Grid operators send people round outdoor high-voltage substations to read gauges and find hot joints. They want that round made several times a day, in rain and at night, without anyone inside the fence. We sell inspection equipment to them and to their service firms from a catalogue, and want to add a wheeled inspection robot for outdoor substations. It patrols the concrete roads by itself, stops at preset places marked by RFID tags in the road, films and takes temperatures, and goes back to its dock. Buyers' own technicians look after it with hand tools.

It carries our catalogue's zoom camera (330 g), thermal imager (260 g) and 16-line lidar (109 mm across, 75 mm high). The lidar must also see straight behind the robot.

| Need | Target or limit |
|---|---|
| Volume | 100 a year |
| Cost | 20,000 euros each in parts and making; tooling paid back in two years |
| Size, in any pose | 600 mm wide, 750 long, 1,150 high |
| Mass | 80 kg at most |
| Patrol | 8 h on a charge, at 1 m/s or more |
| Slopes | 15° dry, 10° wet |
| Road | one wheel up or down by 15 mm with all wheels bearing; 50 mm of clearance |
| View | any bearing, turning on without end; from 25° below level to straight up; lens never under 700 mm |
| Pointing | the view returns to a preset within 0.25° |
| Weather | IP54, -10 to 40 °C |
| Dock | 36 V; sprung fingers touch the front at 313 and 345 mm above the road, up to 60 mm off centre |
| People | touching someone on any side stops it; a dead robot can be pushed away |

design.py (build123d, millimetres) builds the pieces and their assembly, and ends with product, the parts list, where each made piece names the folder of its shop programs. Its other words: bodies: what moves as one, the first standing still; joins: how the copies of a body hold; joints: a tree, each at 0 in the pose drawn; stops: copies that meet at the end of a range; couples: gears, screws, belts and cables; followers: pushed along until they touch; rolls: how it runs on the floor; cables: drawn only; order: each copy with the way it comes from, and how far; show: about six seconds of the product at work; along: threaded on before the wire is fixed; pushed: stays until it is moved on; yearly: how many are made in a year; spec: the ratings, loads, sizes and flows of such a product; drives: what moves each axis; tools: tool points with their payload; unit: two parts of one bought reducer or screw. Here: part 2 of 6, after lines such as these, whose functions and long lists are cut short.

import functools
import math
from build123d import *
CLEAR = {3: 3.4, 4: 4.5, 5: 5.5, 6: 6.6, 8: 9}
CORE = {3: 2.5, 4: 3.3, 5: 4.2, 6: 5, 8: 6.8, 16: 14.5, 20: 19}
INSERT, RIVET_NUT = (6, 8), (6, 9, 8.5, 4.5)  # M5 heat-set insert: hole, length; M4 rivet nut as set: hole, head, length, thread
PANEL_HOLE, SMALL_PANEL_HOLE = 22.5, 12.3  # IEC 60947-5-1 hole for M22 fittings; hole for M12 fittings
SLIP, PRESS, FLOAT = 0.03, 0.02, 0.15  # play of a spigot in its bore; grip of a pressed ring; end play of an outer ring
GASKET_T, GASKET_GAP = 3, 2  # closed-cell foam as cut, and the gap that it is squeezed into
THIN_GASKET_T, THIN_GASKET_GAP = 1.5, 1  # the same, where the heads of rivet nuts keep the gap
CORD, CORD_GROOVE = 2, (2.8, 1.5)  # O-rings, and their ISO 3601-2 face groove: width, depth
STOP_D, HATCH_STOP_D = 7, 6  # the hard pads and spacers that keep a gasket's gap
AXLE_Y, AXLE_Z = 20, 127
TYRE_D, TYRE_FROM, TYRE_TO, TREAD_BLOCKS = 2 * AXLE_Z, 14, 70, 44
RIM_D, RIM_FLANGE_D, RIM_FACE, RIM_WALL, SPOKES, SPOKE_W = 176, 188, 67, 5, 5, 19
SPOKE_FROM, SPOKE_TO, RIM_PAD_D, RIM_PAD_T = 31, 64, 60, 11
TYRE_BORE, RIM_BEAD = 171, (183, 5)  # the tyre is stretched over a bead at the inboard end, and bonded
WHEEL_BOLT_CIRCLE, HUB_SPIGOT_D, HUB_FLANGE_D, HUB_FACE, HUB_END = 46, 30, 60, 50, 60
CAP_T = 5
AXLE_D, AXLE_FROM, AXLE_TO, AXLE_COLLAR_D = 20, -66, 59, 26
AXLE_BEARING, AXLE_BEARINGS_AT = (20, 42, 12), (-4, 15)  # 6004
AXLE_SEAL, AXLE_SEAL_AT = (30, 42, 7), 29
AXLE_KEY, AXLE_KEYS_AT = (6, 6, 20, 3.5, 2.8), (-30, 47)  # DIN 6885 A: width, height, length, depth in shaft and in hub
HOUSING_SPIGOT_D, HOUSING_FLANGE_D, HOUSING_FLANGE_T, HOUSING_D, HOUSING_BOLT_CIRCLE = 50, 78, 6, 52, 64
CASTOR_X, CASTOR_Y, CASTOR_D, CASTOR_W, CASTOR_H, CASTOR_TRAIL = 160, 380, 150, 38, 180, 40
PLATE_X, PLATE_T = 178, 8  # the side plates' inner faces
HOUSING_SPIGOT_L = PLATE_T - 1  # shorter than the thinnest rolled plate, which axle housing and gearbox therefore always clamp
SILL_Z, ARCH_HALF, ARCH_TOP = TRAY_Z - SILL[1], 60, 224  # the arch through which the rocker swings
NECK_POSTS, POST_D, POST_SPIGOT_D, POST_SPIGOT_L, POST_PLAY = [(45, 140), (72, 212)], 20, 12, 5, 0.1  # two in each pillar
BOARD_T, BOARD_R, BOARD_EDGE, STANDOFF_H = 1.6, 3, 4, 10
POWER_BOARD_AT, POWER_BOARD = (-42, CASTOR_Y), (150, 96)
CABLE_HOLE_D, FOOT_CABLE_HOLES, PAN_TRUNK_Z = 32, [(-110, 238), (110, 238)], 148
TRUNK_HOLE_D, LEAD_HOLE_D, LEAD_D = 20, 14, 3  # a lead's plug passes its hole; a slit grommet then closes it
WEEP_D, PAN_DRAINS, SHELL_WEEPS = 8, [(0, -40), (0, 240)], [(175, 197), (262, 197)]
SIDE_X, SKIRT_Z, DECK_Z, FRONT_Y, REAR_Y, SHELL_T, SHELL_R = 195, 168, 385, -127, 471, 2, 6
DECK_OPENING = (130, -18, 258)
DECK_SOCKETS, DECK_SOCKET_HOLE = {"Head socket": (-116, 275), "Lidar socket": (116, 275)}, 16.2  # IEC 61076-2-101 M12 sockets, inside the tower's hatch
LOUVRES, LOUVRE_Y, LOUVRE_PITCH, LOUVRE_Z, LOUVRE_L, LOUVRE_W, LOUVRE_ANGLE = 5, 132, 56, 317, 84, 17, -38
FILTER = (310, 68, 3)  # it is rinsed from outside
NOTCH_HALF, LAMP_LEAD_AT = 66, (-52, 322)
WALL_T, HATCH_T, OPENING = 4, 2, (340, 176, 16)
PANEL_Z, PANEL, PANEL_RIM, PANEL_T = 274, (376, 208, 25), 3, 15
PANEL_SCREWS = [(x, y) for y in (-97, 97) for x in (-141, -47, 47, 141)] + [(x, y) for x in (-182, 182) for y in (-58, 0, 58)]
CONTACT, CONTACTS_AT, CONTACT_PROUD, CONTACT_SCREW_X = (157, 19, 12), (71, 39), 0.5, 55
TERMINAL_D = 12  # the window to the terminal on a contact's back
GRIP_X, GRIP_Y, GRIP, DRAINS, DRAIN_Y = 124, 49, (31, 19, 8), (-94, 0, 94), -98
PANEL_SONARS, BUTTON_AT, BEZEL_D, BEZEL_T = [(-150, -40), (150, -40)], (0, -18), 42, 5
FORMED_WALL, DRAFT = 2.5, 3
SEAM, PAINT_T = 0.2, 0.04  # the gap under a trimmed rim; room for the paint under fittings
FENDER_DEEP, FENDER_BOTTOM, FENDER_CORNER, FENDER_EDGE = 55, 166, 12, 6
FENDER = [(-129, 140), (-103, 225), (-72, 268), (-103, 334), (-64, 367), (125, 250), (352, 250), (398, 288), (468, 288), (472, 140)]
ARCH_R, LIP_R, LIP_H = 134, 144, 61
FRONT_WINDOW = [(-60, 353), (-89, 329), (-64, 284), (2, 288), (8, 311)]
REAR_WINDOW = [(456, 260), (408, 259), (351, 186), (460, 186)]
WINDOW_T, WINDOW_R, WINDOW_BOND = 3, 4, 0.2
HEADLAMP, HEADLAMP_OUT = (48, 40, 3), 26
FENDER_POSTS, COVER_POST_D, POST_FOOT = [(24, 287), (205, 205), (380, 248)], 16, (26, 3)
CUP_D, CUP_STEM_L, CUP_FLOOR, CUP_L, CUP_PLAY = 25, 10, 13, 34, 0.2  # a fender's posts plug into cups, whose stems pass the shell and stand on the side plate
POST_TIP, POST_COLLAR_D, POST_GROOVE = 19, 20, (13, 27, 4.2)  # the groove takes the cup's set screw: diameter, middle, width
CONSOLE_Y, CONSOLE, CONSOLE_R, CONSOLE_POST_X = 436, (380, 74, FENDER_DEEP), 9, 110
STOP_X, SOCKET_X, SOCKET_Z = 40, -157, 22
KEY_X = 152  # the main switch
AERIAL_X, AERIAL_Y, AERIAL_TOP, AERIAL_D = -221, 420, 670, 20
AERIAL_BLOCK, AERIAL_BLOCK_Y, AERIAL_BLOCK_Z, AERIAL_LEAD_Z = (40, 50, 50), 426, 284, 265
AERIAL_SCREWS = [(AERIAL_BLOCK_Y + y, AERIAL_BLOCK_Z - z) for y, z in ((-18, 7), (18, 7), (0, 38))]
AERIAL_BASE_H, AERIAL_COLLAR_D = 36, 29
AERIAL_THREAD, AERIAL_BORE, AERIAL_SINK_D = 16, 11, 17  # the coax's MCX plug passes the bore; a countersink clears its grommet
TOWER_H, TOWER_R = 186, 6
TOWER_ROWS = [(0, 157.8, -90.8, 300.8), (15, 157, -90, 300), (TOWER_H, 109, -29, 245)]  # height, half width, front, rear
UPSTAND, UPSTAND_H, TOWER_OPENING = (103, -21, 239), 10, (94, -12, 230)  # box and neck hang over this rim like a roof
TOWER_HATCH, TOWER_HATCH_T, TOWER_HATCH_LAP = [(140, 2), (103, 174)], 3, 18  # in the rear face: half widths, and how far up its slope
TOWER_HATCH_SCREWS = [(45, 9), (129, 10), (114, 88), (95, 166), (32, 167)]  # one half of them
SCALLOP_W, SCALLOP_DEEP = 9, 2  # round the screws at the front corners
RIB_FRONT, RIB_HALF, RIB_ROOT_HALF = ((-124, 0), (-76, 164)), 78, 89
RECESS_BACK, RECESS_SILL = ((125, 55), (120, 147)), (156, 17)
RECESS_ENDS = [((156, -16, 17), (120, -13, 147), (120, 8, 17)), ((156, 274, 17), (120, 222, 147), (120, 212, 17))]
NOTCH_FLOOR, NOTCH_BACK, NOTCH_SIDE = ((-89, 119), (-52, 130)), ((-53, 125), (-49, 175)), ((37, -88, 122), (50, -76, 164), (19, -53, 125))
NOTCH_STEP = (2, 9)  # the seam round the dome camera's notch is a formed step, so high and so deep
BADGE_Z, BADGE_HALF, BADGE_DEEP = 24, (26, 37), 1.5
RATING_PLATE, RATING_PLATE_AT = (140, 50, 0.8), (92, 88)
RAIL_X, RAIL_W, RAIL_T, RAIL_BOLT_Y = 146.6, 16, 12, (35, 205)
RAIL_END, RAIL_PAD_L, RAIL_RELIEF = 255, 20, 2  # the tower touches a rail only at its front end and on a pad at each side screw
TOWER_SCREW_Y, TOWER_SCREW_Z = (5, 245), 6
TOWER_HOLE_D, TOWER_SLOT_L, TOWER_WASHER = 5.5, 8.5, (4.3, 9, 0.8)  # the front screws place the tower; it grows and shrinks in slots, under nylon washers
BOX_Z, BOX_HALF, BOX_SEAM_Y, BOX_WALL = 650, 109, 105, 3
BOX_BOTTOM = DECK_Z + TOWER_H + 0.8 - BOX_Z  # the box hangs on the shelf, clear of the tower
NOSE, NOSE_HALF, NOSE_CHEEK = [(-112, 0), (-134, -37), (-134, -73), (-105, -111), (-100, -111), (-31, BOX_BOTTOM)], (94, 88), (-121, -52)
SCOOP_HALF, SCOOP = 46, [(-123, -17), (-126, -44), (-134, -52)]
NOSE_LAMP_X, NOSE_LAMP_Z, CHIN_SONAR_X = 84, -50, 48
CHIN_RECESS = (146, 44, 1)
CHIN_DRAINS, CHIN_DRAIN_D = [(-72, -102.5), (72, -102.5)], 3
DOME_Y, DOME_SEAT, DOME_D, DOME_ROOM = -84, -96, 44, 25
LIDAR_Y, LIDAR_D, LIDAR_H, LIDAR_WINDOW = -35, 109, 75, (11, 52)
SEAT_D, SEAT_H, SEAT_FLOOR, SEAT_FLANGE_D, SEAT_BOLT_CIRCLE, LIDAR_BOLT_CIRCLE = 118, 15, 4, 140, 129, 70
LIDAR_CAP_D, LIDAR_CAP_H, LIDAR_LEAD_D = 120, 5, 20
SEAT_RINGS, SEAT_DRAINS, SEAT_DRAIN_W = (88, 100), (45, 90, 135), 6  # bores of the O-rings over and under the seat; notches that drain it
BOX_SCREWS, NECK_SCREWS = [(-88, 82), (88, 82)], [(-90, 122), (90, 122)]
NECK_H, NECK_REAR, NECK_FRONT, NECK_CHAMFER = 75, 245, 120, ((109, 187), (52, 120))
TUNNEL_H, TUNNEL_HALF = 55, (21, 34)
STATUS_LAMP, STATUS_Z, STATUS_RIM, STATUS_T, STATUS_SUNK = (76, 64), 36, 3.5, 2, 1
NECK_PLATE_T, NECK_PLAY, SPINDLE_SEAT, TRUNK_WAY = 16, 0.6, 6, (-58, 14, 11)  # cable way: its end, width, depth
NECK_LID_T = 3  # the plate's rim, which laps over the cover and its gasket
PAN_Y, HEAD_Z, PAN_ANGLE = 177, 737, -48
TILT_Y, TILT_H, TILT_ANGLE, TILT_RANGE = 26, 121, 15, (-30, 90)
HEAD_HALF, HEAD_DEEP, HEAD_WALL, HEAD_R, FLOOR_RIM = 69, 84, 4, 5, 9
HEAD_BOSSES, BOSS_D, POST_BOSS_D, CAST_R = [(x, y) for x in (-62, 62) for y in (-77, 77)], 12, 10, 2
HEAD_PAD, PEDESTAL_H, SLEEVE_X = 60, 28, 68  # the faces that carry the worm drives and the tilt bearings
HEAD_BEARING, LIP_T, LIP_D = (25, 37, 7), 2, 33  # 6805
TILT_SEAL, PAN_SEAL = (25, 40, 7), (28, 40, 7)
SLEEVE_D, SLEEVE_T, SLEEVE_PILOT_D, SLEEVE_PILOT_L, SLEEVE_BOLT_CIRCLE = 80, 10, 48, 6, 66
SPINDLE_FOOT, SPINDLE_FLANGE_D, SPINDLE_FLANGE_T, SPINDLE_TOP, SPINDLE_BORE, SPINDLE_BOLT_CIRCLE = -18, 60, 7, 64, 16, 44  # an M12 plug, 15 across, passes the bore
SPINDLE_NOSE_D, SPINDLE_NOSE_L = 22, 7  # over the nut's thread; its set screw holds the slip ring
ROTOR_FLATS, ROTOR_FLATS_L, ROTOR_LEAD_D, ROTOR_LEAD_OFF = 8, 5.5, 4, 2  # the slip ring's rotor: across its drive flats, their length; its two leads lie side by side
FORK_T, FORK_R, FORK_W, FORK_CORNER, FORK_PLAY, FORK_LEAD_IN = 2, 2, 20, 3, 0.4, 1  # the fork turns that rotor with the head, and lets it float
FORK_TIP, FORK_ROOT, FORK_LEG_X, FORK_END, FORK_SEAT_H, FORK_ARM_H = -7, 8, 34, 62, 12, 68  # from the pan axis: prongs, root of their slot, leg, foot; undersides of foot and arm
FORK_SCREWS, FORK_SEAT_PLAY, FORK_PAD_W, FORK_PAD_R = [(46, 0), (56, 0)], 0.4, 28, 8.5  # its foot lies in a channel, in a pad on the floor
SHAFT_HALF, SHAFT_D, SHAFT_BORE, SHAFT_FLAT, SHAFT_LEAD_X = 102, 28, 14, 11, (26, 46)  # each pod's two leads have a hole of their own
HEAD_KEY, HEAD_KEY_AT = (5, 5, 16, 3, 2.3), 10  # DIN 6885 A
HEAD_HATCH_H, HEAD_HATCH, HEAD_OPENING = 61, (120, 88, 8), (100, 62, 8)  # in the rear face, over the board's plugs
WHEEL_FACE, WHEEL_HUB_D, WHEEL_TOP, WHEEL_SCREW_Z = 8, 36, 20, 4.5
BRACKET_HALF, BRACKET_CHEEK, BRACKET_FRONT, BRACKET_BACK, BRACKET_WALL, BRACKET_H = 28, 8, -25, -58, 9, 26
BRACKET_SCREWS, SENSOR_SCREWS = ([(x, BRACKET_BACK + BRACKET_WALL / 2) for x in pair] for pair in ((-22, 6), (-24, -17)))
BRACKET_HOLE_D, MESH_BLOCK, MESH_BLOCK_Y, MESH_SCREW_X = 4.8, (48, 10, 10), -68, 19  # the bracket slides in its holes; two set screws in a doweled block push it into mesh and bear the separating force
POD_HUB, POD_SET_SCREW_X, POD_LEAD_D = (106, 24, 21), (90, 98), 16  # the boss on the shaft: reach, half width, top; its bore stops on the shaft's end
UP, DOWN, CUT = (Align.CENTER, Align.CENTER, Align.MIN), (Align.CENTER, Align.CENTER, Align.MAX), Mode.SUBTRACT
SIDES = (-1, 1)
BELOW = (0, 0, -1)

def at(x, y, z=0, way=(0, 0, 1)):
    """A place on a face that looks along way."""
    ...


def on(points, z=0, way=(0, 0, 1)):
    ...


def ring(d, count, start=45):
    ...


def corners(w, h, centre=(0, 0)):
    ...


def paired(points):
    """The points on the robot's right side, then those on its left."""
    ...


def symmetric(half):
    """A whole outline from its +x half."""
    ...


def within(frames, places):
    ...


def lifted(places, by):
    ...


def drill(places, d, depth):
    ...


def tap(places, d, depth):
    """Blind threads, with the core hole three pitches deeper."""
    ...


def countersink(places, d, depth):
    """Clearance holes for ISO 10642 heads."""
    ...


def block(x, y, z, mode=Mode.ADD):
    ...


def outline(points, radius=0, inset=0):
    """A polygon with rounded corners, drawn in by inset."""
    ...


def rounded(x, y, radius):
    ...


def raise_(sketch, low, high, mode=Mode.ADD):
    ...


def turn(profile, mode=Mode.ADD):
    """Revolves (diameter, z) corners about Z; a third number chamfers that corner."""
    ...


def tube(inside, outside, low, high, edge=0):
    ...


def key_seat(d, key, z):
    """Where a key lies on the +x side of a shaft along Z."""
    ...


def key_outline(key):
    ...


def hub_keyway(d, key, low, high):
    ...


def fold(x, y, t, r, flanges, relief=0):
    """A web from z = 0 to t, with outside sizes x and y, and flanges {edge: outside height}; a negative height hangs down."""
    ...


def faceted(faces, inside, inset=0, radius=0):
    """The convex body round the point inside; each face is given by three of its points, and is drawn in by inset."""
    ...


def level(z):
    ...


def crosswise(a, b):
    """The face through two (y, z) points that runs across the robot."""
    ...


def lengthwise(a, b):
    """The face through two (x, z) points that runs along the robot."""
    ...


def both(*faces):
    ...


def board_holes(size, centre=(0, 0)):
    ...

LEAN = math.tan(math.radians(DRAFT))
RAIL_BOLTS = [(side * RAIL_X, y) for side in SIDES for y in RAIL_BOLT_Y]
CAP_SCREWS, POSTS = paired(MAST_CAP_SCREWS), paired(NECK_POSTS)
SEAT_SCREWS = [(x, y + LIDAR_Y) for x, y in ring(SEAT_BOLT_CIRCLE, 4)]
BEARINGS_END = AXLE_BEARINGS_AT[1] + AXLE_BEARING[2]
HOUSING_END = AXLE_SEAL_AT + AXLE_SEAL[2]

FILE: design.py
AXLE_HOUSING = [(AXLE_BEARING[1], -HOUSING_SPIGOT_L, 0.5), (HOUSING_SPIGOT_D - SLIP, -HOUSING_SPIGOT_L, 0.8), (HOUSING_SPIGOT_D - SLIP, 0), (HOUSING_FLANGE_D, 0), (HOUSING_FLANGE_D, HOUSING_FLANGE_T, 0.5), (HOUSING_D, HOUSING_FLANGE_T),
                (HOUSING_D, HOUSING_END, 1), (AXLE_SEAL[1], HOUSING_END, 0.5), (AXLE_SEAL[1], AXLE_SEAL_AT), (37, AXLE_SEAL_AT), (37, BEARINGS_END + FLOAT), (AXLE_BEARING[1], BEARINGS_END + FLOAT)]
AXLE = [(0, AXLE_FROM), (AXLE_D, AXLE_FROM, 1), (AXLE_D, -HOUSING_SPIGOT_L), (AXLE_COLLAR_D, -HOUSING_SPIGOT_L), (AXLE_COLLAR_D, AXLE_BEARINGS_AT[0]), (AXLE_D, AXLE_BEARINGS_AT[0]), (AXLE_D, AXLE_TO, 1), (0, AXLE_TO)]
AXLE_SPACER = tube(AXLE_D + 0.1, AXLE_COLLAR_D, 0, AXLE_BEARINGS_AT[1] - AXLE_BEARINGS_AT[0] - AXLE_BEARING[2], 0.3)
WHEEL_HUB = [(AXLE_D + 0.02, BEARINGS_END, 0.5), (AXLE_COLLAR_D, BEARINGS_END), (AXLE_COLLAR_D, BEARINGS_END + 1), (AXLE_SEAL[0], BEARINGS_END + 1, 0.8), (AXLE_SEAL[0], HUB_FACE - 10), (HUB_FLANGE_D, HUB_FACE - 10, 0.5),
             (HUB_FLANGE_D, HUB_FACE, 0.5), (HUB_SPIGOT_D - SLIP, HUB_FACE), (HUB_SPIGOT_D - SLIP, HUB_END, 0.8), (AXLE_D + 0.02, HUB_END)]
HUB_CAP = [(0, 0), (HUB_SPIGOT_D - 1, 0), (HUB_SPIGOT_D - 1, CAP_T, 1.5), (0, CAP_T)]
RIM_PAD_TOP, RIM_FROM = HUB_FACE + RIM_PAD_T, TYRE_FROM + 2
RIM = [(HUB_SPIGOT_D, HUB_FACE, 0.5), (RIM_PAD_D, HUB_FACE), (2 * SPOKE_TO, RIM_FACE - 10), (RIM_D - 2 * RIM_WALL - 8, RIM_FACE - 8), (RIM_D - 2 * RIM_WALL, RIM_FACE - 12), (RIM_D - 2 * RIM_WALL, RIM_FROM),
       (RIM_BEAD[0], RIM_FROM, 2.5), (RIM_BEAD[0], RIM_FROM + RIM_BEAD[1]), (RIM_D, RIM_FROM + RIM_BEAD[1]),
       (RIM_D, RIM_FACE - RIM_WALL), (RIM_FLANGE_D, RIM_FACE - RIM_WALL), (RIM_FLANGE_D, RIM_FACE, 1.5), (RIM_D - 14, RIM_FACE), (RIM_D - 20, RIM_FACE - 2), (2 * SPOKE_TO, RIM_FACE - 2), (RIM_PAD_D, RIM_PAD_TOP), (HUB_SPIGOT_D, RIM_PAD_TOP)]
SPOKE_START = 20
WHEEL_BOLTS = ring(WHEEL_BOLT_CIRCLE, SPOKES, SPOKE_START)


def make_axle_housing():
    with BuildPart() as housing:
        turn(AXLE_HOUSING)
        drill(on(ring(HOUSING_BOLT_CIRCLE, 4), HOUSING_FLANGE_T), CLEAR[6], HOUSING_FLANGE_T)
    return housing.part


def make_axle():
    with BuildPart() as axle:
        turn(AXLE)
        for z in AXLE_KEYS_AT:
            extrude(key_seat(AXLE_D, AXLE_KEY, z) * key_outline(AXLE_KEY), AXLE_KEY[1], mode=CUT)
        tap([at(0, 0, AXLE_TO)], 6, 16)
    return axle.part


def make_axle_spacer():
    with BuildPart() as spacer:
        turn(AXLE_SPACER)
    return spacer.part


def make_wheel_hub():
    with BuildPart() as hub:
        turn(WHEEL_HUB)
        hub_keyway(AXLE_D, AXLE_KEY, BEARINGS_END, HUB_END)
        drill(on(WHEEL_BOLTS, HUB_FACE), 6, 10)
    return hub.part


def make_hub_cap():
    with BuildPart() as cap:
        turn(HUB_CAP)
        countersink([at(0, 0, CAP_T)], 6, CAP_T)
    return cap.part


def rim_windows():
    with BuildSketch() as windows:
        Circle(SPOKE_TO)
        Circle(SPOKE_FROM, mode=CUT)
        with PolarLocations(0, SPOKES, SPOKE_START):
            Rectangle(RIM_D / 2, SPOKE_W, align=(Align.MIN, Align.CENTER), mode=CUT)
        fillet(windows.vertices(), 5)
    return windows.sketch


def make_rim():
    with BuildPart() as rim:
        turn(RIM)
        for inside, radius in ((RIM[3:5], 2 * CAST_R), (RIM[8:10], CAST_R / 2)):
            fillet([edge for edge in rim.edges().filter_by(GeomType.CIRCLE) if any(abs(2 * edge.radius - d) + abs(edge.arc_center.Z - z) < 0.01 for d, z in inside)], radius)
        raise_(rim_windows(), RIM_FROM, RIM_FACE, CUT)
        drill(on(WHEEL_BOLTS, RIM_PAD_TOP), CLEAR[6], RIM_PAD_T)
    return rim.part


# Base shell and its hatches

CONSOLE_POSTS = [(side * CONSOLE_POST_X, CONSOLE_Y) for side in SIDES]
LOUVRE_MIDDLE = LOUVRE_Y + LOUVRE_PITCH * (LOUVRES - 1) / 2


def inside_shell(points, sides=SIDES, base=0):
    return [at(side * (SIDE_X - SHELL_T), y, z - base, (-side, 0, 0)) for side in sides for y, z in points]


def make_base_shell():
    base, (half, front, rear) = DECK_Z - SHELL_T, DECK_OPENING
    with BuildPart() as shell:
        fold((-SIDE_X, SIDE_X), (FRONT_Y, REAR_Y), SHELL_T, SHELL_R, {"-x": SKIRT_Z - DECK_Z, "+x": SKIRT_Z - DECK_Z})
        raise_(rounded((-half, half), (front, rear), 12), 0, SHELL_T, CUT)
        with BuildSketch(Plane.YZ):
            with Locations(*[(LOUVRE_Y + k * LOUVRE_PITCH, LOUVRE_Z - base) for k in range(LOUVRES)]):
                SlotOverall(LOUVRE_L, LOUVRE_W, rotation=LOUVRE_ANGLE)
            with Locations((CASTOR_Y, SKIRT_Z - base)):
                RectangleRounded(2 * NOTCH_HALF, 2 * (ARCH_TOP - SKIRT_Z), 8)
        extrude(amount=SIDE_X, both=True, mode=CUT)
        drill(on(RAIL_BOLTS + CONSOLE_POSTS, SHELL_T), CLEAR[5], SHELL_T)
        drill(on([(STOP_X, CONSOLE_Y), (KEY_X, CONSOLE_Y), (SOCKET_X, CONSOLE_Y + 6)], SHELL_T), CABLE_HOLE_D, SHELL_T)
        drill(on(DECK_SOCKETS.values(), SHELL_T), DECK_SOCKET_HOLE, SHELL_T)
        drill(inside_shell(FENDER_POSTS, base=base), COVER_POST_D + 2, SHELL_T)
        drill(inside_shell(AERIAL_SCREWS, [-1], base), CLEAR[5], SHELL_T)
        drill(inside_shell([LAMP_LEAD_AT], base=base) + inside_shell([(AERIAL_Y, AERIAL_LEAD_Z)], [-1], base), LEAD_HOLE_D, SHELL_T)
        drill(inside_shell(SHELL_WEEPS, base=base), WEEP_D, SHELL_T)
    return shell.part


def make_end_wall():
    w, h, r = OPENING
    with BuildPart() as wall:
        with BuildSketch() as face:
            with Locations((0, (DECK_Z + SKIRT_Z) / 2 - PANEL_Z)):
                Rectangle(2 * SIDE_X, DECK_Z - SKIRT_Z)
            fillet(face.vertices().group_by(Axis.Y)[-1], SHELL_R + SHELL_T)
            RectangleRounded(w, h, r, mode=CUT)
        extrude(amount=WALL_T)
        drill(on(PANEL_SCREWS, WALL_T), 3, WALL_T)
    return wall.part


def hatch_gasket(size, opening, screws):
    with BuildPart() as gasket:
        with BuildSketch():
            RectangleRounded(*size)
            RectangleRounded(*opening, mode=CUT)
        extrude(amount=GASKET_T)
        drill(on(screws, GASKET_T), HATCH_STOP_D, GASKET_T)
    return gasket.part


def make_hatch_gasket():
    return hatch_gasket(PANEL, OPENING, PANEL_SCREWS)


CONTACT_SCREWS = [(side * CONTACT_SCREW_X, y) for y in CONTACTS_AT for side in SIDES]
TERMINALS, CONTACT_SEAT = [(0, y) for y in CONTACTS_AT], CONTACT_PROUD - CONTACT[2]
PANEL_POCKET = (276, 70, 12, -46, 9)  # lightens the back: size, corner, place, depth


def make_front_panel():
    with BuildPart() as panel:
        with BuildSketch():
            RectangleRounded(*PANEL)
        extrude(amount=-PANEL_RIM)
        with BuildSketch():
            RectangleRounded(OPENING[0] - 1, OPENING[1] - 1, OPENING[2])
        extrude(amount=-PANEL_T)
        with BuildSketch():
            with Locations(*TERMINALS):
                SlotOverall(CONTACT[0] + 0.3, CONTACT[1] + 0.3)
        extrude(amount=CONTACT_SEAT, mode=CUT)
        with BuildSketch() as grips:  # finger recesses with flat floors
            with Locations(*[(side * GRIP_X, GRIP_Y - GRIP[1] + GRIP[0] / 2) for side in SIDES]):
                Circle(GRIP[0] / 2)
            with Locations((0, GRIP_Y)):
                Rectangle(PANEL[0], GRIP[0], align=(Align.CENTER, Align.MIN), mode=CUT)
            fillet(grips.vertices().group_by(Axis.Y)[-1], 3)
        extrude(amount=-GRIP[2], mode=CUT)
        with BuildSketch():
            with Locations(*[(x, DRAIN_Y) for x in DRAINS]):
                SlotOverall(11, 3.5)
        extrude(amount=-PANEL_RIM, mode=CUT)
        for side in SIDES:
            w, h, r, y, deep = PANEL_POCKET
            raise_(rounded((side * 24, side * (w / 2 - 8)), (y - h / 2, y + h / 2 + 25), r), -PANEL_T, deep - PANEL_T, CUT)
        drill(on(PANEL_SCREWS), CLEAR[3], PANEL_RIM)
        drill(on(CONTACT_SCREWS), CLEAR[4], PANEL_T)
        drill(on(TERMINALS), TERMINAL_D, PANEL_T)
        drill(on([*PANEL_SONARS, BUTTON_AT]), PANEL_HOLE, PANEL_T)
    return panel.part


def make_charging_contact():
    with BuildPart() as contact:
        with BuildSketch():
            SlotOverall(*CONTACT[:2])
        extrude(amount=CONTACT[2])
        tap(on([(x, 0) for x in (-CONTACT_SCREW_X, 0, CONTACT_SCREW_X)], 0, BELOW), 4, 8)
    return contact.part


BEZEL = [(PANEL_HOLE, 0), (BEZEL_D, 0), (BEZEL_D, BEZEL_T, 3), (PANEL_HOLE, BEZEL_T)]


def make_bezel():
    with BuildPart() as bezel:
        turn(BEZEL)
    return bezel.part


def flat_hatch(size, screws):
    with BuildPart() as hatch:
        with BuildSketch():
            RectangleRounded(*size)
        extrude(amount=HATCH_T)
        drill(on(screws, HATCH_T), CLEAR[3], HATCH_T)
    return hatch.part


def make_rear_hatch():
    plain = flat_hatch(PANEL, PANEL_SCREWS)
    with BuildPart() as hatch:
        add(plain)
        drill(on(PANEL_SONARS, HATCH_T), PANEL_HOLE, HATCH_T)  # two sonars look astern
    return hatch.part


def make_vent_filter():
    with BuildPart() as mat:
        with BuildSketch():
            RectangleRounded(*FILTER[:2], 6)
        extrude(amount=FILTER[2])
    return mat.part


# Fenders: x runs to the rear, y is the height above the road, z points out of the left side


@functools.cache
def fender_body(inset):
    """The fender as a solid that runs on past its trim lines; inset by the wall it is the forming tool."""
    past = 10
    with BuildPart() as lip:
        with Locations((AXLE_Y, AXLE_Z, -past)):
            Cone(LIP_R - inset + (LIP_H + past) * LEAN, LIP_R - inset + inset * LEAN, LIP_H + past - inset, align=UP)
        fillet(lip.edges().group_by(Axis.Z)[-1], FENDER_EDGE - 1.5 - inset)
    with BuildPart() as body:
        loft([Pos(0, 0, z) * outline(FENDER, FENDER_CORNER, inset - (FENDER_DEEP - z) * LEAN) for z in (-past, FENDER_DEEP - inset)], ruled=True)
        fillet(body.edges().group_by(Axis.Z)[-1], FENDER_EDGE - inset)
        add(lip.part)
    return body.part


def headlamp_seat(side=1):
    """The middle of the fender's overhanging front face."""
    low, high = Vector(FENDER[2]), Vector(FENDER[3])
    along = (high - low).normalized()
    out = Vector(-along.Y, along.X, 0)
    middle = (low + high) / 2 - along + out * (FENDER_DEEP - HEADLAMP_OUT) * LEAN + Vector(0, 0, side * HEADLAMP_OUT)
    return Location(Plane(middle, x_dir=along, z_dir=out + Vector(0, 0, side * LEAN)))


def make_left_fender():
    outer, inner = fender_body(0), fender_body(FORMED_WALL)
    with BuildPart() as fender:
        add(outer)
        add(inner, mode=CUT)
        split(bisect_by=Plane.XY.offset(SEAM))
        split(bisect_by=Plane((0, FENDER_BOTTOM, 0), z_dir=(0, 1, 0)))
        drill([at(AXLE_Y, AXLE_Z, LIP_H)], 2 * ARCH_R, 2 * FORMED_WALL)
        for window in (FRONT_WINDOW, REAR_WINDOW):
            raise_(outline(window, WINDOW_R), FENDER_DEEP - FORMED_WALL, FENDER_DEEP, CUT)
        drill(lifted([headlamp_seat()], 1), SMALL_PANEL_HOLE, FORMED_WALL + 2)
    return fender.part


def make_right_fender():
    left = make_left_fender()
    with BuildPart() as fender:
        mirror(left, Plane.XY)
        drill([at(AERIAL_Y, AERIAL_BLOCK_Z + 10, AERIAL_X + SIDE_X, (0, 1, 0))], AERIAL_D + 1, 10)
    return fender.part


def fender_window(points):
    with BuildPart() as window:
        raise_(outline(points, WINDOW_R, WINDOW_BOND), 0, WINDOW_T)
    return window.part


def make_front_window():
    return fender_window(FRONT_WINDOW)


def make_rear_window():
    return fender_window(REAR_WINDOW)


def post_foot(d, top):
    """It is solvent-welded to its cover, while a jig holds the posts by their free ends."""
    return [(d, top - POST_FOOT[1], 2), (POST_FOOT[0], top - POST_FOOT[1]), (POST_FOOT[0], top), (0, top)]


COVER_POST = [(0, 0), (COVER_POST_D, 0, 1), *post_foot(COVER_POST_D, CONSOLE[2] - FORMED_WALL)]
FENDER_POST = [(0, POST_TIP), (COVER_POST_D - CUP_PLAY, POST_TIP, 1.5), (COVER_POST_D - CUP_PLAY, CUP_L), (POST_COLLAR_D, CUP_L), *post_foot(POST_COLLAR_D, SIDE_X + FENDER_DEEP - FORMED_WALL - PLATE_X - PLATE_T)]
POST_NECK = (POST_GROOVE[0], *(POST_GROOVE[1] + side * POST_GROOVE[2] / 2 for side in SIDES))
FENDER_CUP = [(CLEAR[5], 0), (COVER_POST_D, 0, 0.5), (COVER_POST_D, CUP_STEM_L), (CUP_D, CUP_STEM_L, 0.5), (CUP_D, CUP_L, 0.5), (COVER_POST_D, CUP_L, 0.5), (COVER_POST_D, CUP_FLOOR), (CLEAR[5], CUP_FLOOR)]
CUP_SCREW = at(0, -CUP_D / 2, POST_GROOVE[1], (0, -1, 0))
INSERT_HOLE_DEEP = 14


def make_cover_post():
    with BuildPart() as post:
        turn(COVER_POST)
        drill([at(0, 0, 0, BELOW)], INSERT[0], INSERT_HOLE_DEEP)
    return post.part


def make_fender_post():
    with BuildPart() as post:
        turn(FENDER_POST)
        turn(tube(POST_NECK[0], CUP_D, *POST_NECK[1:]), CUT)
    return post.part


def make_fender_cup():
    with BuildPart() as cup:
        turn(FENDER_CUP)
        drill([CUP_SCREW], 4, CUP_D / 2)
    return cup.part


@functools.cache
def console_body(inset):
    w, d, h = CONSOLE
    return faceted([level(h), level(-25), *both(lengthwise((w / 2, 0), (w / 2 - h * LEAN, h))), *[crosswise((side * d / 2, 0), (side * (d / 2 - h * LEAN), h)) for side in SIDES]], (0, 0, 10), inset, CONSOLE_R - inset)


SOCKET_SEAT = Location(Plane((SOCKET_X, SOCKET_Z * LEAN - CONSOLE[1] / 2, SOCKET_Z), x_dir=(1, 0, 0), z_dir=(0, -1, LEAN)))


def make_console():
    outer, inner = console_body(0), console_body(FORMED_WALL)
    with BuildPart() as console:
        add(outer)
        add(inner, mode=CUT)
        split(bisect_by=Plane.XY.offset(SEAM))
        drill(lifted([at(STOP_X, 0, CONSOLE[2]), at(KEY_X, 0, CONSOLE[2]), SOCKET_SEAT], 1), PANEL_HOLE, FORMED_WALL + 2)
    return console.part


def make_aerial_block():
    w, d, h = AERIAL_BLOCK
    root, middle, lead = -AERIAL_X - SIDE_X, AERIAL_BLOCK_Y - AERIAL_Y, AERIAL_LEAD_Z - AERIAL_BLOCK_Z
    with BuildPart() as holder:
        block((root - w, root), (middle - d / 2, middle + d / 2), (-h, 0))
        drill([at(0, 0, 0)], AERIAL_THREAD, 11.5)
        drill([at(0, 0, 0)], CORE[AERIAL_THREAD], 34)
        with Locations(at(root, 0, lead, (1, 0, 0))):
            CounterSinkHole(LEAD_HOLE_D / 2, AERIAL_SINK_D / 2, root, counter_sink_angle=90)
        tap([at(root, y - AERIAL_Y, z - AERIAL_BLOCK_Z, (1, 0, 0)) for y, z in AERIAL_SCREWS], 5, 13)
    return holder.part

AERIAL_BASE = [(AERIAL_BORE, -9), (AERIAL_THREAD, -9, 1), (AERIAL_THREAD, -2.5), (14, -2.5), (14, 0), (AERIAL_D, 0), (AERIAL_D, AERIAL_BASE_H - 8), (AERIAL_COLLAR_D, AERIAL_BASE_H - 8, 0.5),
               (AERIAL_COLLAR_D, AERIAL_BASE_H, 1), (AERIAL_BORE, AERIAL_BASE_H)]


def make_aerial_base():
    with BuildPart() as base:
        turn(AERIAL_BASE)
        tap([at(0, 0, AERIAL_BASE_H)], AERIAL_THREAD, 12)
    return base.part


# Tower


@functools.cache
def tower_body(inset):
    """The tower as a solid that runs on below the deck; inset by the wall it is the forming tool."""
    walls = [face for a, b in zip(TOWER_ROWS, TOWER_ROWS[1:]) for face in (*both(lengthwise((a[1], a[0]), (b[1], b[0]))), crosswise((a[2], a[0]), (b[2], b[0])), crosswise((a[3], a[0]), (b[3], b[0])))]
    main = faceted([*walls, level(-25), level(TOWER_H)], (0, 100, 60), inset, TOWER_R - inset)
    (foot_y, _), (top_y, top_z) = RIB_FRONT
    chin = [(y, z + BOX_Z - DECK_Z - 1.5) for y, z in NOSE[-2:]]
    flank = ((RIB_HALF + 2, foot_y, 0), (RIB_HALF + 2, top_y, top_z), (RIB_ROOT_HALF, TOWER_ROWS[0][2], 0))
    rib = faceted([crosswise(*RIB_FRONT), crosswise(*chin), *both(flank), crosswise((0, 0), (0, 1)), level(-25), level(TOWER_H - 4)], (0, -50, 60), inset, TOWER_R - 1 - inset)
    notch = faceted([crosswise(*NOTCH_FLOOR), crosswise(*NOTCH_BACK), *both(NOTCH_SIDE), crosswise((-150, 0), (-150, 1)), level(230)], (0, -80, 160), -inset, 4 + inset)
    slope = (top_y - foot_y) / top_z
    low, high = foot_y + slope * BADGE_Z, (BADGE_HALF[1], foot_y + slope * NOTCH_FLOOR[0][1], NOTCH_FLOOR[0][1])
    badge = faceted([crosswise((foot_y + BADGE_DEEP, 0), (top_y + BADGE_DEEP, top_z)), crosswise((low, BADGE_Z), (low + 3, BADGE_Z + 5)), *both(((BADGE_HALF[0], low, BADGE_Z), high, (BADGE_HALF[0] - 4, low + 2, BADGE_Z))),
                     crosswise((-150, 0), (-150, 1)), level(140)], (0, -110, 80), -inset)
    recess = faceted([lengthwise(*RECESS_BACK), lengthwise(RECESS_BACK[0], RECESS_SILL), *RECESS_ENDS, lengthwise((200, 0), (200, 1)), level(230)], (150, 100, 100), -inset, 3 + inset)
    rise, deep = NOTCH_STEP
    step = faceted([crosswise(*NOTCH_FLOOR), crosswise((foot_y + deep - rise, 0), (top_y + deep - rise, top_z)), *both(NOTCH_SIDE), crosswise((-150, 0), (-150, 1)), level(230)], (0, -100, 160), -inset - rise)
    (_, _, band_foot, _), (band_h, _, band_top, _), _ = TOWER_ROWS
    cheeks = [((x, band_foot + SCALLOP_DEEP, 0), (x, band_top + SCALLOP_DEEP, band_h), (x + side * 2 * SCALLOP_DEEP, band_foot, 0)) for side in SIDES for x in [RAIL_X + side * SCALLOP_W / 2]]
    scallop = faceted([crosswise((band_foot + SCALLOP_DEEP, 0), (band_top + SCALLOP_DEEP, band_h)), *cheeks, crosswise((-95, 0), (-95, 1)), level(-40), level(60)], (RAIL_X, -92, 10), -inset)
    half, front, rear = UPSTAND
    upstand = faceted([*both(lengthwise((half, TOWER_H), (half - LEAN, TOWER_H + 1))), crosswise((front, TOWER_H), (front + LEAN, TOWER_H + 1)), crosswise((rear, TOWER_H), (rear - LEAN, TOWER_H + 1)),
                       level(TOWER_H - 16), level(TOWER_H + UPSTAND_H)], (0, 100, TOWER_H), inset, 4 - inset)
    with BuildPart() as body:
        add(rib)
        add([notch, step, badge], mode=CUT)
        add([main, upstand])
        add([recess, recess.mirror(Plane.YZ), scallop, scallop.mirror(Plane.YZ)], mode=CUT)
    return body.part


BAND_LEAN = (TOWER_ROWS[0][1] - TOWER_ROWS[1][1]) / TOWER_ROWS[1][0]  # the screws stand square to the drafted band at the tower's foot
TOWER_FRONT_SCREWS = [at(side * RAIL_X, TOWER_ROWS[0][2] + TOWER_SCREW_Z * BAND_LEAN + SCALLOP_DEEP, TOWER_SCREW_Z, (0, -1, BAND_LEAN)) for side in SIDES]
TOWER_SCREWS = TOWER_FRONT_SCREWS + [at(side * (TOWER_ROWS[0][1] - TOWER_SCREW_Z * BAND_LEAN), y, TOWER_SCREW_Z, (side, 0, BAND_LEAN)) for side in SIDES for y in TOWER_SCREW_Y]
TOWER_HATCH_SEAT = Location(Plane((0, TOWER_ROWS[1][3], TOWER_ROWS[1][0]), x_dir=(-1, 0, 0), z_dir=(0, TOWER_H - TOWER_ROWS[1][0], TOWER_ROWS[1][3] - TOWER_ROWS[2][3])))


def tower_hatch_plan(inset=0):
    return outline(symmetric(TOWER_HATCH), 9, inset)


def make_tower_shell():
    outer, inner, (half, front, rear), top = tower_body(0), tower_body(FORMED_WALL), TOWER_OPENING, TOWER_H + UPSTAND_H
    with BuildPart() as shell:
        add(outer)
        add(inner, mode=CUT)
        split(bisect_by=Plane.XY.offset(SEAM))
        raise_(rounded((-half, half), (front, rear), 15), top - FORMED_WALL, top, CUT)
        extrude(TOWER_HATCH_SEAT * tower_hatch_plan(TOWER_HATCH_LAP), 2 * FORMED_WALL, dir=(0, 1, 0), both=True, mode=CUT)
        drill(lifted(TOWER_FRONT_SCREWS, 1), TOWER_HOLE_D, FORMED_WALL + 2)
        with BuildSketch(Plane.YZ):
            with Locations(*[(y, TOWER_SCREW_Z) for y in TOWER_SCREW_Y]):
                SlotOverall(TOWER_SLOT_L, CLEAR[4])
        extrude(amount=SIDE_X, both=True, mode=CUT)
        drill(within(TOWER_HATCH_SEAT, on(paired(TOWER_HATCH_SCREWS), 1)), RIVET_NUT[0], FORMED_WALL + 2)
    return shell.part


def make_tower_gasket():
    with BuildPart() as gasket:
        raise_(tower_hatch_plan(), 0, THIN_GASKET_T)
        raise_(tower_hatch_plan(TOWER_HATCH_LAP), 0, THIN_GASKET_T, CUT)
        drill(on(paired(TOWER_HATCH_SCREWS), THIN_GASKET_T), RIVET_NUT[1] + 0.6, THIN_GASKET_T)
    return gasket.part


def make_tower_hatch():
    with BuildPart() as hatch:
        raise_(tower_hatch_plan(), 0, TOWER_HATCH_T)
        drill(on(paired(TOWER_HATCH_SCREWS), TOWER_HATCH_T), CLEAR[4], TOWER_HATCH_T)
    return hatch.part


RAIL_HOLE_D = 6.5  # wide, so that the rails can be set to the formed tower
RAIL_FRONT = TOWER_ROWS[0][2] + RAIL_T * BAND_LEAN + SCALLOP_DEEP + FORMED_WALL + 0.05


def tower_rail(side):
    local, half = Pos(-side * RAIL_X), RAIL_W / 2
    with BuildPart() as rail:
        with BuildSketch():
            add(rounded((-side * half, side * (half - RAIL_RELIEF)), (RAIL_FRONT, RAIL_END), 3))
            for y in TOWER_SCREW_Y:
                add(rounded((-half, half), (y - RAIL_PAD_L / 2, y + RAIL_PAD_L / 2), 3))
        extrude(amount=RAIL_T)
        drill(on([(0, y) for y in RAIL_BOLT_Y], RAIL_T), RAIL_HOLE_D, RAIL_T)
        tap(within(local, [place for place in TOWER_SCREWS if place.position.X * side > 0]), 4, 13)
    return rail.part


def make_left_tower_rail():
    return tower_rail(1)


def make_right_tower_rail():
    return tower_rail(-1)


def make_rating_plate():
    with BuildPart() as plate:
        with BuildSketch():
            RectangleRounded(*RATING_PLATE[:2], 3)
        extrude(amount=RATING_PLATE[2])
    return plate.part


# Sensor box, lidar seat and neck

CHIN_WAY = Vector(0, NOSE[3][1] - NOSE[2][1], NOSE[2][0] - NOSE[3][0])
CHIN = Location(Plane((0, (NOSE[2][0] + NOSE[3][0]) / 2, (NOSE[2][1] + NOSE[3][1]) / 2), x_dir=(1, 0, 0), z_dir=CHIN_WAY))
CHIN_SONARS, CHIN_WALL = within(CHIN, [Pos(side * CHIN_SONAR_X, 0, -CHIN_RECESS[2]) for side in SIDES]), BOX_WALL - CHIN_RECESS[2]
NOSE_LAMPS = [at(side * NOSE_LAMP_X, NOSE[1][0], NOSE_LAMP_Z, (0, -1, 0)) for side in SIDES]
DOME_PLACE = at(0, DOME_Y, DOME_SEAT, BELOW)


def nose_body(inset):
    """The box as a solid that runs on behind its seam."""
    cheek, (wide, narrow) = (BOX_HALF, *NOSE_CHEEK), NOSE_HALF
    facets = both(((wide, *NOSE[0]), (wide, *NOSE[1]), cheek), ((wide, *NOSE[1]), (wide, *NOSE[2]), cheek), ((wide, *NOSE[2]), (narrow, *NOSE[3]), cheek), lengthwise((BOX_HALF, 0), (BOX_HALF, 1)))
    main = faceted([level(0), *[crosswise(a, b) for a, b in zip(NOSE, NOSE[1:4])], *facets, level(NOSE[3][1]), crosswise((BOX_SEAM_Y + 10, 0), (BOX_SEAM_Y + 10, 1))], (0, 0, -40), inset)
    under = faceted([crosswise(*NOSE[-2:])], (0, 0, -140), -inset)
    scoop = faceted([crosswise(*SCOOP[:2]), crosswise(*SCOOP[1:]), *both(((SCOOP_HALF, -126, 0), (SCOOP_HALF, -126, 1), (SCOOP_HALF + 6, -134, 0))), level(20)], (0, -140, -30), -inset)
    with BuildPart() as body:
        add(main)
        with BuildPart(mode=CUT):
            add(under)
            split(bisect_by=Plane.XY.offset(BOX_BOTTOM + inset), keep=Keep.BOTTOM)
        add(scoop, mode=CUT)
        drill([at(0, DOME_Y, DOME_SEAT + inset)], 2 * (DOME_ROOM + inset), 40)
    return body.part


def make_sensor_box():
    outer, inner = nose_body(0), nose_body(BOX_WALL)
    with BuildPart() as box:
        add(outer)
        add(inner, mode=CUT)
        block((BOX_WALL - BOX_HALF, BOX_HALF - BOX_WALL), (NOSE[-1][0], BOX_SEAM_Y + 10), (BOX_BOTTOM - 1, BOX_BOTTOM + BOX_WALL + 1), CUT)
        split(bisect_by=Plane((0, BOX_SEAM_Y - GASKET_GAP, 0), z_dir=(0, -1, 0)))
        with BuildSketch(CHIN):
            SlotOverall(*CHIN_RECESS[:2])
        extrude(amount=-CHIN_RECESS[2], mode=CUT)
        drill(on(CHIN_DRAINS, NOSE[3][1], BELOW), CHIN_DRAIN_D, 2 * BOX_WALL)
        drill(lifted([*CHIN_SONARS, DOME_PLACE], 1), PANEL_HOLE, BOX_WALL + 2)
        drill(NOSE_LAMPS, 8.3, BOX_WALL + 4)
        drill(on(SEAT_SCREWS + BOX_SCREWS), CLEAR[4], BOX_WALL)
        drill(on([(0, LIDAR_Y)]), LIDAR_LEAD_D, BOX_WALL)
    return box.part


def make_box_gasket():
    """Lies in the seam between sensor box and neck cover."""
    with BuildPart() as gasket:
        block((-BOX_HALF, BOX_HALF), (BOX_BOTTOM, 0), (0, GASKET_T))
        block((BOX_WALL + 2 - BOX_HALF, BOX_HALF - BOX_WALL - 2), (BOX_BOTTOM, -BOX_WALL), (0, GASKET_T), CUT)
    return gasket.part


LIDAR_SEAT = [(LIDAR_LEAD_D, 0), (SEAT_FLANGE_D, 0), (SEAT_FLANGE_D, SEAT_FLOOR, 0.8), (SEAT_D, SEAT_FLOOR), (SEAT_D, SEAT_H, 0.8), (LIDAR_D + 0.4, SEAT_H, 0.5), (LIDAR_D + 0.4, SEAT_FLOOR), (LIDAR_LEAD_D, SEAT_FLOOR)]


def make_lidar_seat():
    width, depth = CORD_GROOVE
    with BuildPart() as seat:
        turn(LIDAR_SEAT)
        for bore, floor in zip(SEAT_RINGS, (SEAT_FLOOR - depth, 0)):
            turn(tube(bore, bore + 2 * width, floor, floor + depth), CUT)
        with Locations((0, 0, SEAT_FLOOR)), Locations(*[Rot(0, 0, angle) * Pos(SEAT_D / 2) for angle in SEAT_DRAINS]):
            Box(2 * (SEAT_D - LIDAR_D), SEAT_DRAIN_W, SEAT_H, align=UP, mode=CUT)
        countersink(on(ring(SEAT_BOLT_CIRCLE, 4), SEAT_FLOOR), 4, SEAT_FLOOR)
        countersink(on(ring(LIDAR_BOLT_CIRCLE, 3, 90), 0, BELOW), 4, SEAT_FLOOR)
    return seat.part


def make_lidar_cap():
    with BuildPart() as cap:
        turn([(0, 0), (LIDAR_D + 0.6, 0), (LIDAR_D + 0.6, -1), (LIDAR_CAP_D, -1), (LIDAR_CAP_D, LIDAR_CAP_H - 1, 0.6), (0, LIDAR_CAP_H - 1)])
    return cap.part


NECK = [(side * x, y) for side in SIDES for x, y in [(BOX_HALF, NECK_REAR), *NECK_CHAMFER][::-side]]
NECK_RIM = NECK_H - NECK_LID_T - GASKET_GAP


def status_seats():
    (x0, y0), (x1, y1) = NECK_CHAMFER
    return [Location(Plane((side * (x0 + x1) / 2, (y0 + y1) / 2, STATUS_Z), x_dir=(x0 - x1, side * (y0 - y1), 0), z_dir=(side * (y0 - y1), x1 - x0, 0))) * Pos(0, 0, -STATUS_SUNK) for side in SIDES]


def status_outline(inset):
    with BuildSketch() as shape:
        RectangleRounded(STATUS_LAMP[0] - 2 * inset, STATUS_LAMP[1] - 2 * inset, 6 - inset)
    return shape.sketch


def make_neck_cover():
    front, rear = TUNNEL_HALF
    tunnel = [(-front, NECK_FRONT - 1), (front, NECK_FRONT - 1), (rear, NECK_REAR + 1), (-rear, NECK_REAR + 1)]
    with BuildPart() as room:
        block((BOX_WALL - BOX_HALF, BOX_HALF - BOX_WALL), (BOX_SEAM_Y, NECK_REAR - BOX_WALL), (BOX_BOTTOM, -BOX_WALL))
        raise_(outline(NECK, 0, BOX_WALL), -BOX_WALL, NECK_H)
        raise_(outline(tunnel, 0, -BOX_WALL), -BOX_WALL, TUNNEL_H + BOX_WALL, CUT)
    with BuildPart() as cover:
        block((-BOX_HALF, BOX_HALF), (BOX_SEAM_Y, NECK_REAR), (BOX_BOTTOM, 0))
        raise_(outline(NECK), 0, NECK_RIM)
        fillet(cover.edges().filter_by(Axis.Z).group_by(Axis.Y)[-1], BOX_WALL)
        raise_(outline(tunnel), 0, TUNNEL_H, CUT)
        add(room.part, mode=CUT)
        for seat in status_seats():
            extrude(seat * status_outline(-0.3), 2 * STATUS_SUNK, mode=CUT)
        drill(status_seats(), 8, BOX_WALL)
        drill(on(NECK_SCREWS), CLEAR[4], BOX_WALL)
    return cover.part


def make_neck_gasket():
    with BuildPart() as gasket:
        raise_(outline(NECK, 3), 0, GASKET_T)
        raise_(outline(NECK, 3, BOX_WALL + NECK_PLAY), 0, GASKET_T, CUT)
    return gasket.part


def make_lamp_frame():
    with BuildPart() as frame:
        extrude(status_outline(0), STATUS_T)
        extrude(status_outline(STATUS_RIM), STATUS_T, mode=CUT)
    return frame.part


SPINDLE_BOLTS = ring(SPINDLE_BOLT_CIRCLE, 4)


def make_neck_plate():
    end, width, depth = TRUNK_WAY
    local = Pos(0, -PAN_Y)
    with BuildPart() as plate:
        raise_(local * outline(NECK, 3, BOX_WALL + NECK_PLAY), 0, NECK_PLATE_T)
        raise_(local * outline(NECK, 3), NECK_PLATE_T - NECK_LID_T, NECK_PLATE_T)
        drill([at(0, 0, NECK_PLATE_T)], SPINDLE_FLANGE_D, SPINDLE_SEAT)
        drill([at(0, 0, NECK_PLATE_T)], 26, NECK_PLATE_T)
        with BuildSketch():
            with Locations((end / 2, 0)):
                SlotCenterToCenter(-end, width)
        extrude(amount=depth - 3, mode=CUT)
        drill(on(SPINDLE_BOLTS, 0, BELOW), CLEAR[5], NECK_PLATE_T)
        drill(on(SPINDLE_BOLTS, 0, BELOW), 10, 5)
        drill(within(local, on(POSTS, 0, BELOW)), POST_SPIGOT_D, POST_SPIGOT_L + 0.5)
        countersink(within(local, on(POSTS, NECK_PLATE_T)), 6, NECK_PLATE_T)
    return plate.part


def circuit_board(size):
    with BuildPart() as board:
        with BuildSketch():
            RectangleRounded(*size, BOARD_R)
        extrude(amount=BOARD_T)
        drill(on(board_holes(size), BOARD_T), 3.2, BOARD_T)
    return board.part


def make_power_board():
    return circuit_board(POWER_BOARD)


# Pan and tilt

SLEEVE_SEAT = SLEEVE_T - TILT_SEAL[2] - LIP_T
BEARING_SLEEVE = [(HEAD_BEARING[1], -SLEEVE_PILOT_L, 0.4), (SLEEVE_PILOT_D - SLIP, -SLEEVE_PILOT_L, 0.8), (SLEEVE_PILOT_D - SLIP, 0), (SLEEVE_D, 0), (SLEEVE_D, SLEEVE_T, 1), (TILT_SEAL[1], SLEEVE_T, 0.5),
                  (TILT_SEAL[1], SLEEVE_SEAT + LIP_T), (LIP_D, SLEEVE_SEAT + LIP_T), (LIP_D, SLEEVE_SEAT + FLOAT), (HEAD_BEARING[1], SLEEVE_SEAT + FLOAT)]
SLEEVE_BOLTS = ring(SLEEVE_BOLT_CIRCLE, 4)
UPPER_BEARING_H = PEDESTAL_H - LIP_T - HEAD_BEARING[2]
NUT_H, NUT_PITCH = PEDESTAL_H + WHEEL_TOP, 1.5  # KM5 lock nut, M25 x 1.5
SPINDLE_RELIEF, SPINDLE_THREAD_TOP = (22.6, NUT_H - 2, NUT_H + 1.15), SPINDLE_TOP - SPINDLE_NOSE_L
SLIP_RING_SCREW = at(-SPINDLE_NOSE_D / 2, 0, SPINDLE_TOP - SPINDLE_NOSE_L / 2, (-1, 0, 0))
PAN_SPINDLE = [(SPINDLE_BORE, SPINDLE_FOOT, 1.5), (SPINDLE_FLANGE_D - SLIP, SPINDLE_FOOT, 0.8), (SPINDLE_FLANGE_D - SLIP, SPINDLE_FOOT + SPINDLE_FLANGE_T, 0.5), (PAN_SEAL[0], SPINDLE_FOOT + SPINDLE_FLANGE_T),
               (PAN_SEAL[0], -SLEEVE_SEAT, 0.5), (HEAD_BEARING[0], -SLEEVE_SEAT), (HEAD_BEARING[0], SPINDLE_THREAD_TOP, 1), (SPINDLE_NOSE_D, SPINDLE_THREAD_TOP), (SPINDLE_NOSE_D, SPINDLE_TOP, 0.5), (SPINDLE_BORE, SPINDLE_TOP, 0.5)]
PAN_SPACER = tube(HEAD_BEARING[0] + 0.1, 28.6, 0, UPPER_BEARING_H - SLEEVE_PILOT_L, 0.2)
TILT_BEARING_X = SLEEVE_X - SLEEVE_PILOT_L
TILT_SHAFT = [(SHAFT_BORE, -SHAFT_HALF, 1), (HEAD_BEARING[0], -SHAFT_HALF, 1), (HEAD_BEARING[0], WHEEL_TOP - HEAD_PAD), (SHAFT_D, WHEEL_TOP - HEAD_PAD), (SHAFT_D, TILT_BEARING_X), (HEAD_BEARING[0], TILT_BEARING_X),
              (HEAD_BEARING[0], SHAFT_HALF, 1), (SHAFT_BORE, SHAFT_HALF, 1)]
SHAFT_FLAT_FROM, SHAFT_LEAD_D, SHAFT_LEADS = POD_SET_SCREW_X[0] - 5, SHAFT_BORE - 1, [at(0, SHAFT_D / 2, x, (0, 1, 0)) for x in SHAFT_LEAD_X]
BODY_RIM, SLEEVE_FACE_D = FLOOR_RIM + GASKET_GAP, SLEEVE_D + 1
TILT_DRIVE = Location(Plane((-HEAD_PAD, TILT_Y, TILT_H), x_dir=(0, 1, 0), z_dir=(1, 0, 0)))
TILT_SLEEVES = [Location(Plane((side * SLEEVE_X, TILT_Y, TILT_H), x_dir=(0, 1, 0), z_dir=(side, 0, 0))) for side in SIDES]
TILT_BRACKET_SCREWS = within(TILT_DRIVE, on(BRACKET_SCREWS, HEAD_PAD - HEAD_HALF, BELOW))
PAD_HALF, PAD_BACK, PAN_SCREW_SUNK = BRACKET_HALF + 2, MESH_BLOCK_Y - MESH_BLOCK[1] / 2 - 2, 18
HEAD_HATCH_SEAT = Location(Plane((0, HEAD_DEEP, HEAD_HATCH_H), x_dir=(-1, 0, 0), z_dir=(0, 1, 0)))
FORK_SEAT_FROM, FORK_SEAT_HALF = FORK_LEG_X - FORK_CORNER, (FORK_W + FORK_SEAT_PLAY) / 2
TIED_X, TIE_HALF = FORK_LEG_X + FORK_T + ROTOR_LEAD_D / 2, ROTOR_LEAD_OFF + ROTOR_LEAD_D / 2


def make_bearing_sleeve():
    with BuildPart() as sleeve:
        turn(BEARING_SLEEVE)
        drill(on(SLEEVE_BOLTS, SLEEVE_T), CLEAR[4], SLEEVE_T)
        drill(on(SLEEVE_BOLTS, SLEEVE_T), 8, 5)
    return sleeve.part


def make_pan_spindle():
    with BuildPart() as spindle:
        turn(PAN_SPINDLE)
        turn(tube(SPINDLE_RELIEF[0], SHAFT_D, *SPINDLE_RELIEF[1:]), CUT)
        extrude(key_seat(HEAD_BEARING[0], HEAD_KEY, PEDESTAL_H + HEAD_KEY_AT - 1) * key_outline(HEAD_KEY), HEAD_KEY[1], mode=CUT)
        drill(on(SPINDLE_BOLTS, SPINDLE_FOOT, BELOW), 5, SPINDLE_FLANGE_T)
        drill([SLIP_RING_SCREW], 3, SPINDLE_NOSE_D / 2)
    return spindle.part


def make_pan_spacer():
    with BuildPart() as spacer:
        turn(PAN_SPACER)
    return spacer.part


def make_tilt_shaft():
    with BuildPart() as shaft:
        turn(TILT_SHAFT)
        extrude(key_seat(HEAD_BEARING[0], HEAD_KEY, HEAD_KEY_AT - HEAD_PAD) * key_outline(HEAD_KEY), HEAD_KEY[1], mode=CUT)
        for side in SIDES:
            block((SHAFT_FLAT, SHAFT_D), (-SHAFT_D, SHAFT_D), (side * SHAFT_FLAT_FROM, side * SHAFT_HALF), CUT)
        drill(SHAFT_LEADS, SHAFT_LEAD_D, SHAFT_D / 2)
    return shaft.part


def head_plan(inset=0):
    return outline(corners(2 * HEAD_HALF, 2 * HEAD_DEEP)[:2] + corners(2 * HEAD_HALF, 2 * HEAD_DEEP)[:1:-1], HEAD_R, inset)


def pedestal_plan():
    return rounded((-PAD_HALF, PAD_HALF), (PAD_BACK, PAD_HALF), 6)


def fork_pad_plan():
    """The pad for the slip ring's fork, blended into the pedestal's side."""
    half = FORK_PAD_W / 2
    with BuildSketch() as plan:
        add(pedestal_plan())
        add(rounded((0, FORK_END), (-half, half), 1))
        fillet([corner for corner in plan.vertices().filter_by_position(Axis.X, PAD_HALF - 1, PAD_HALF + 1) if abs(corner.Y) < half + 1], FORK_PAD_R)
    return plan.sketch
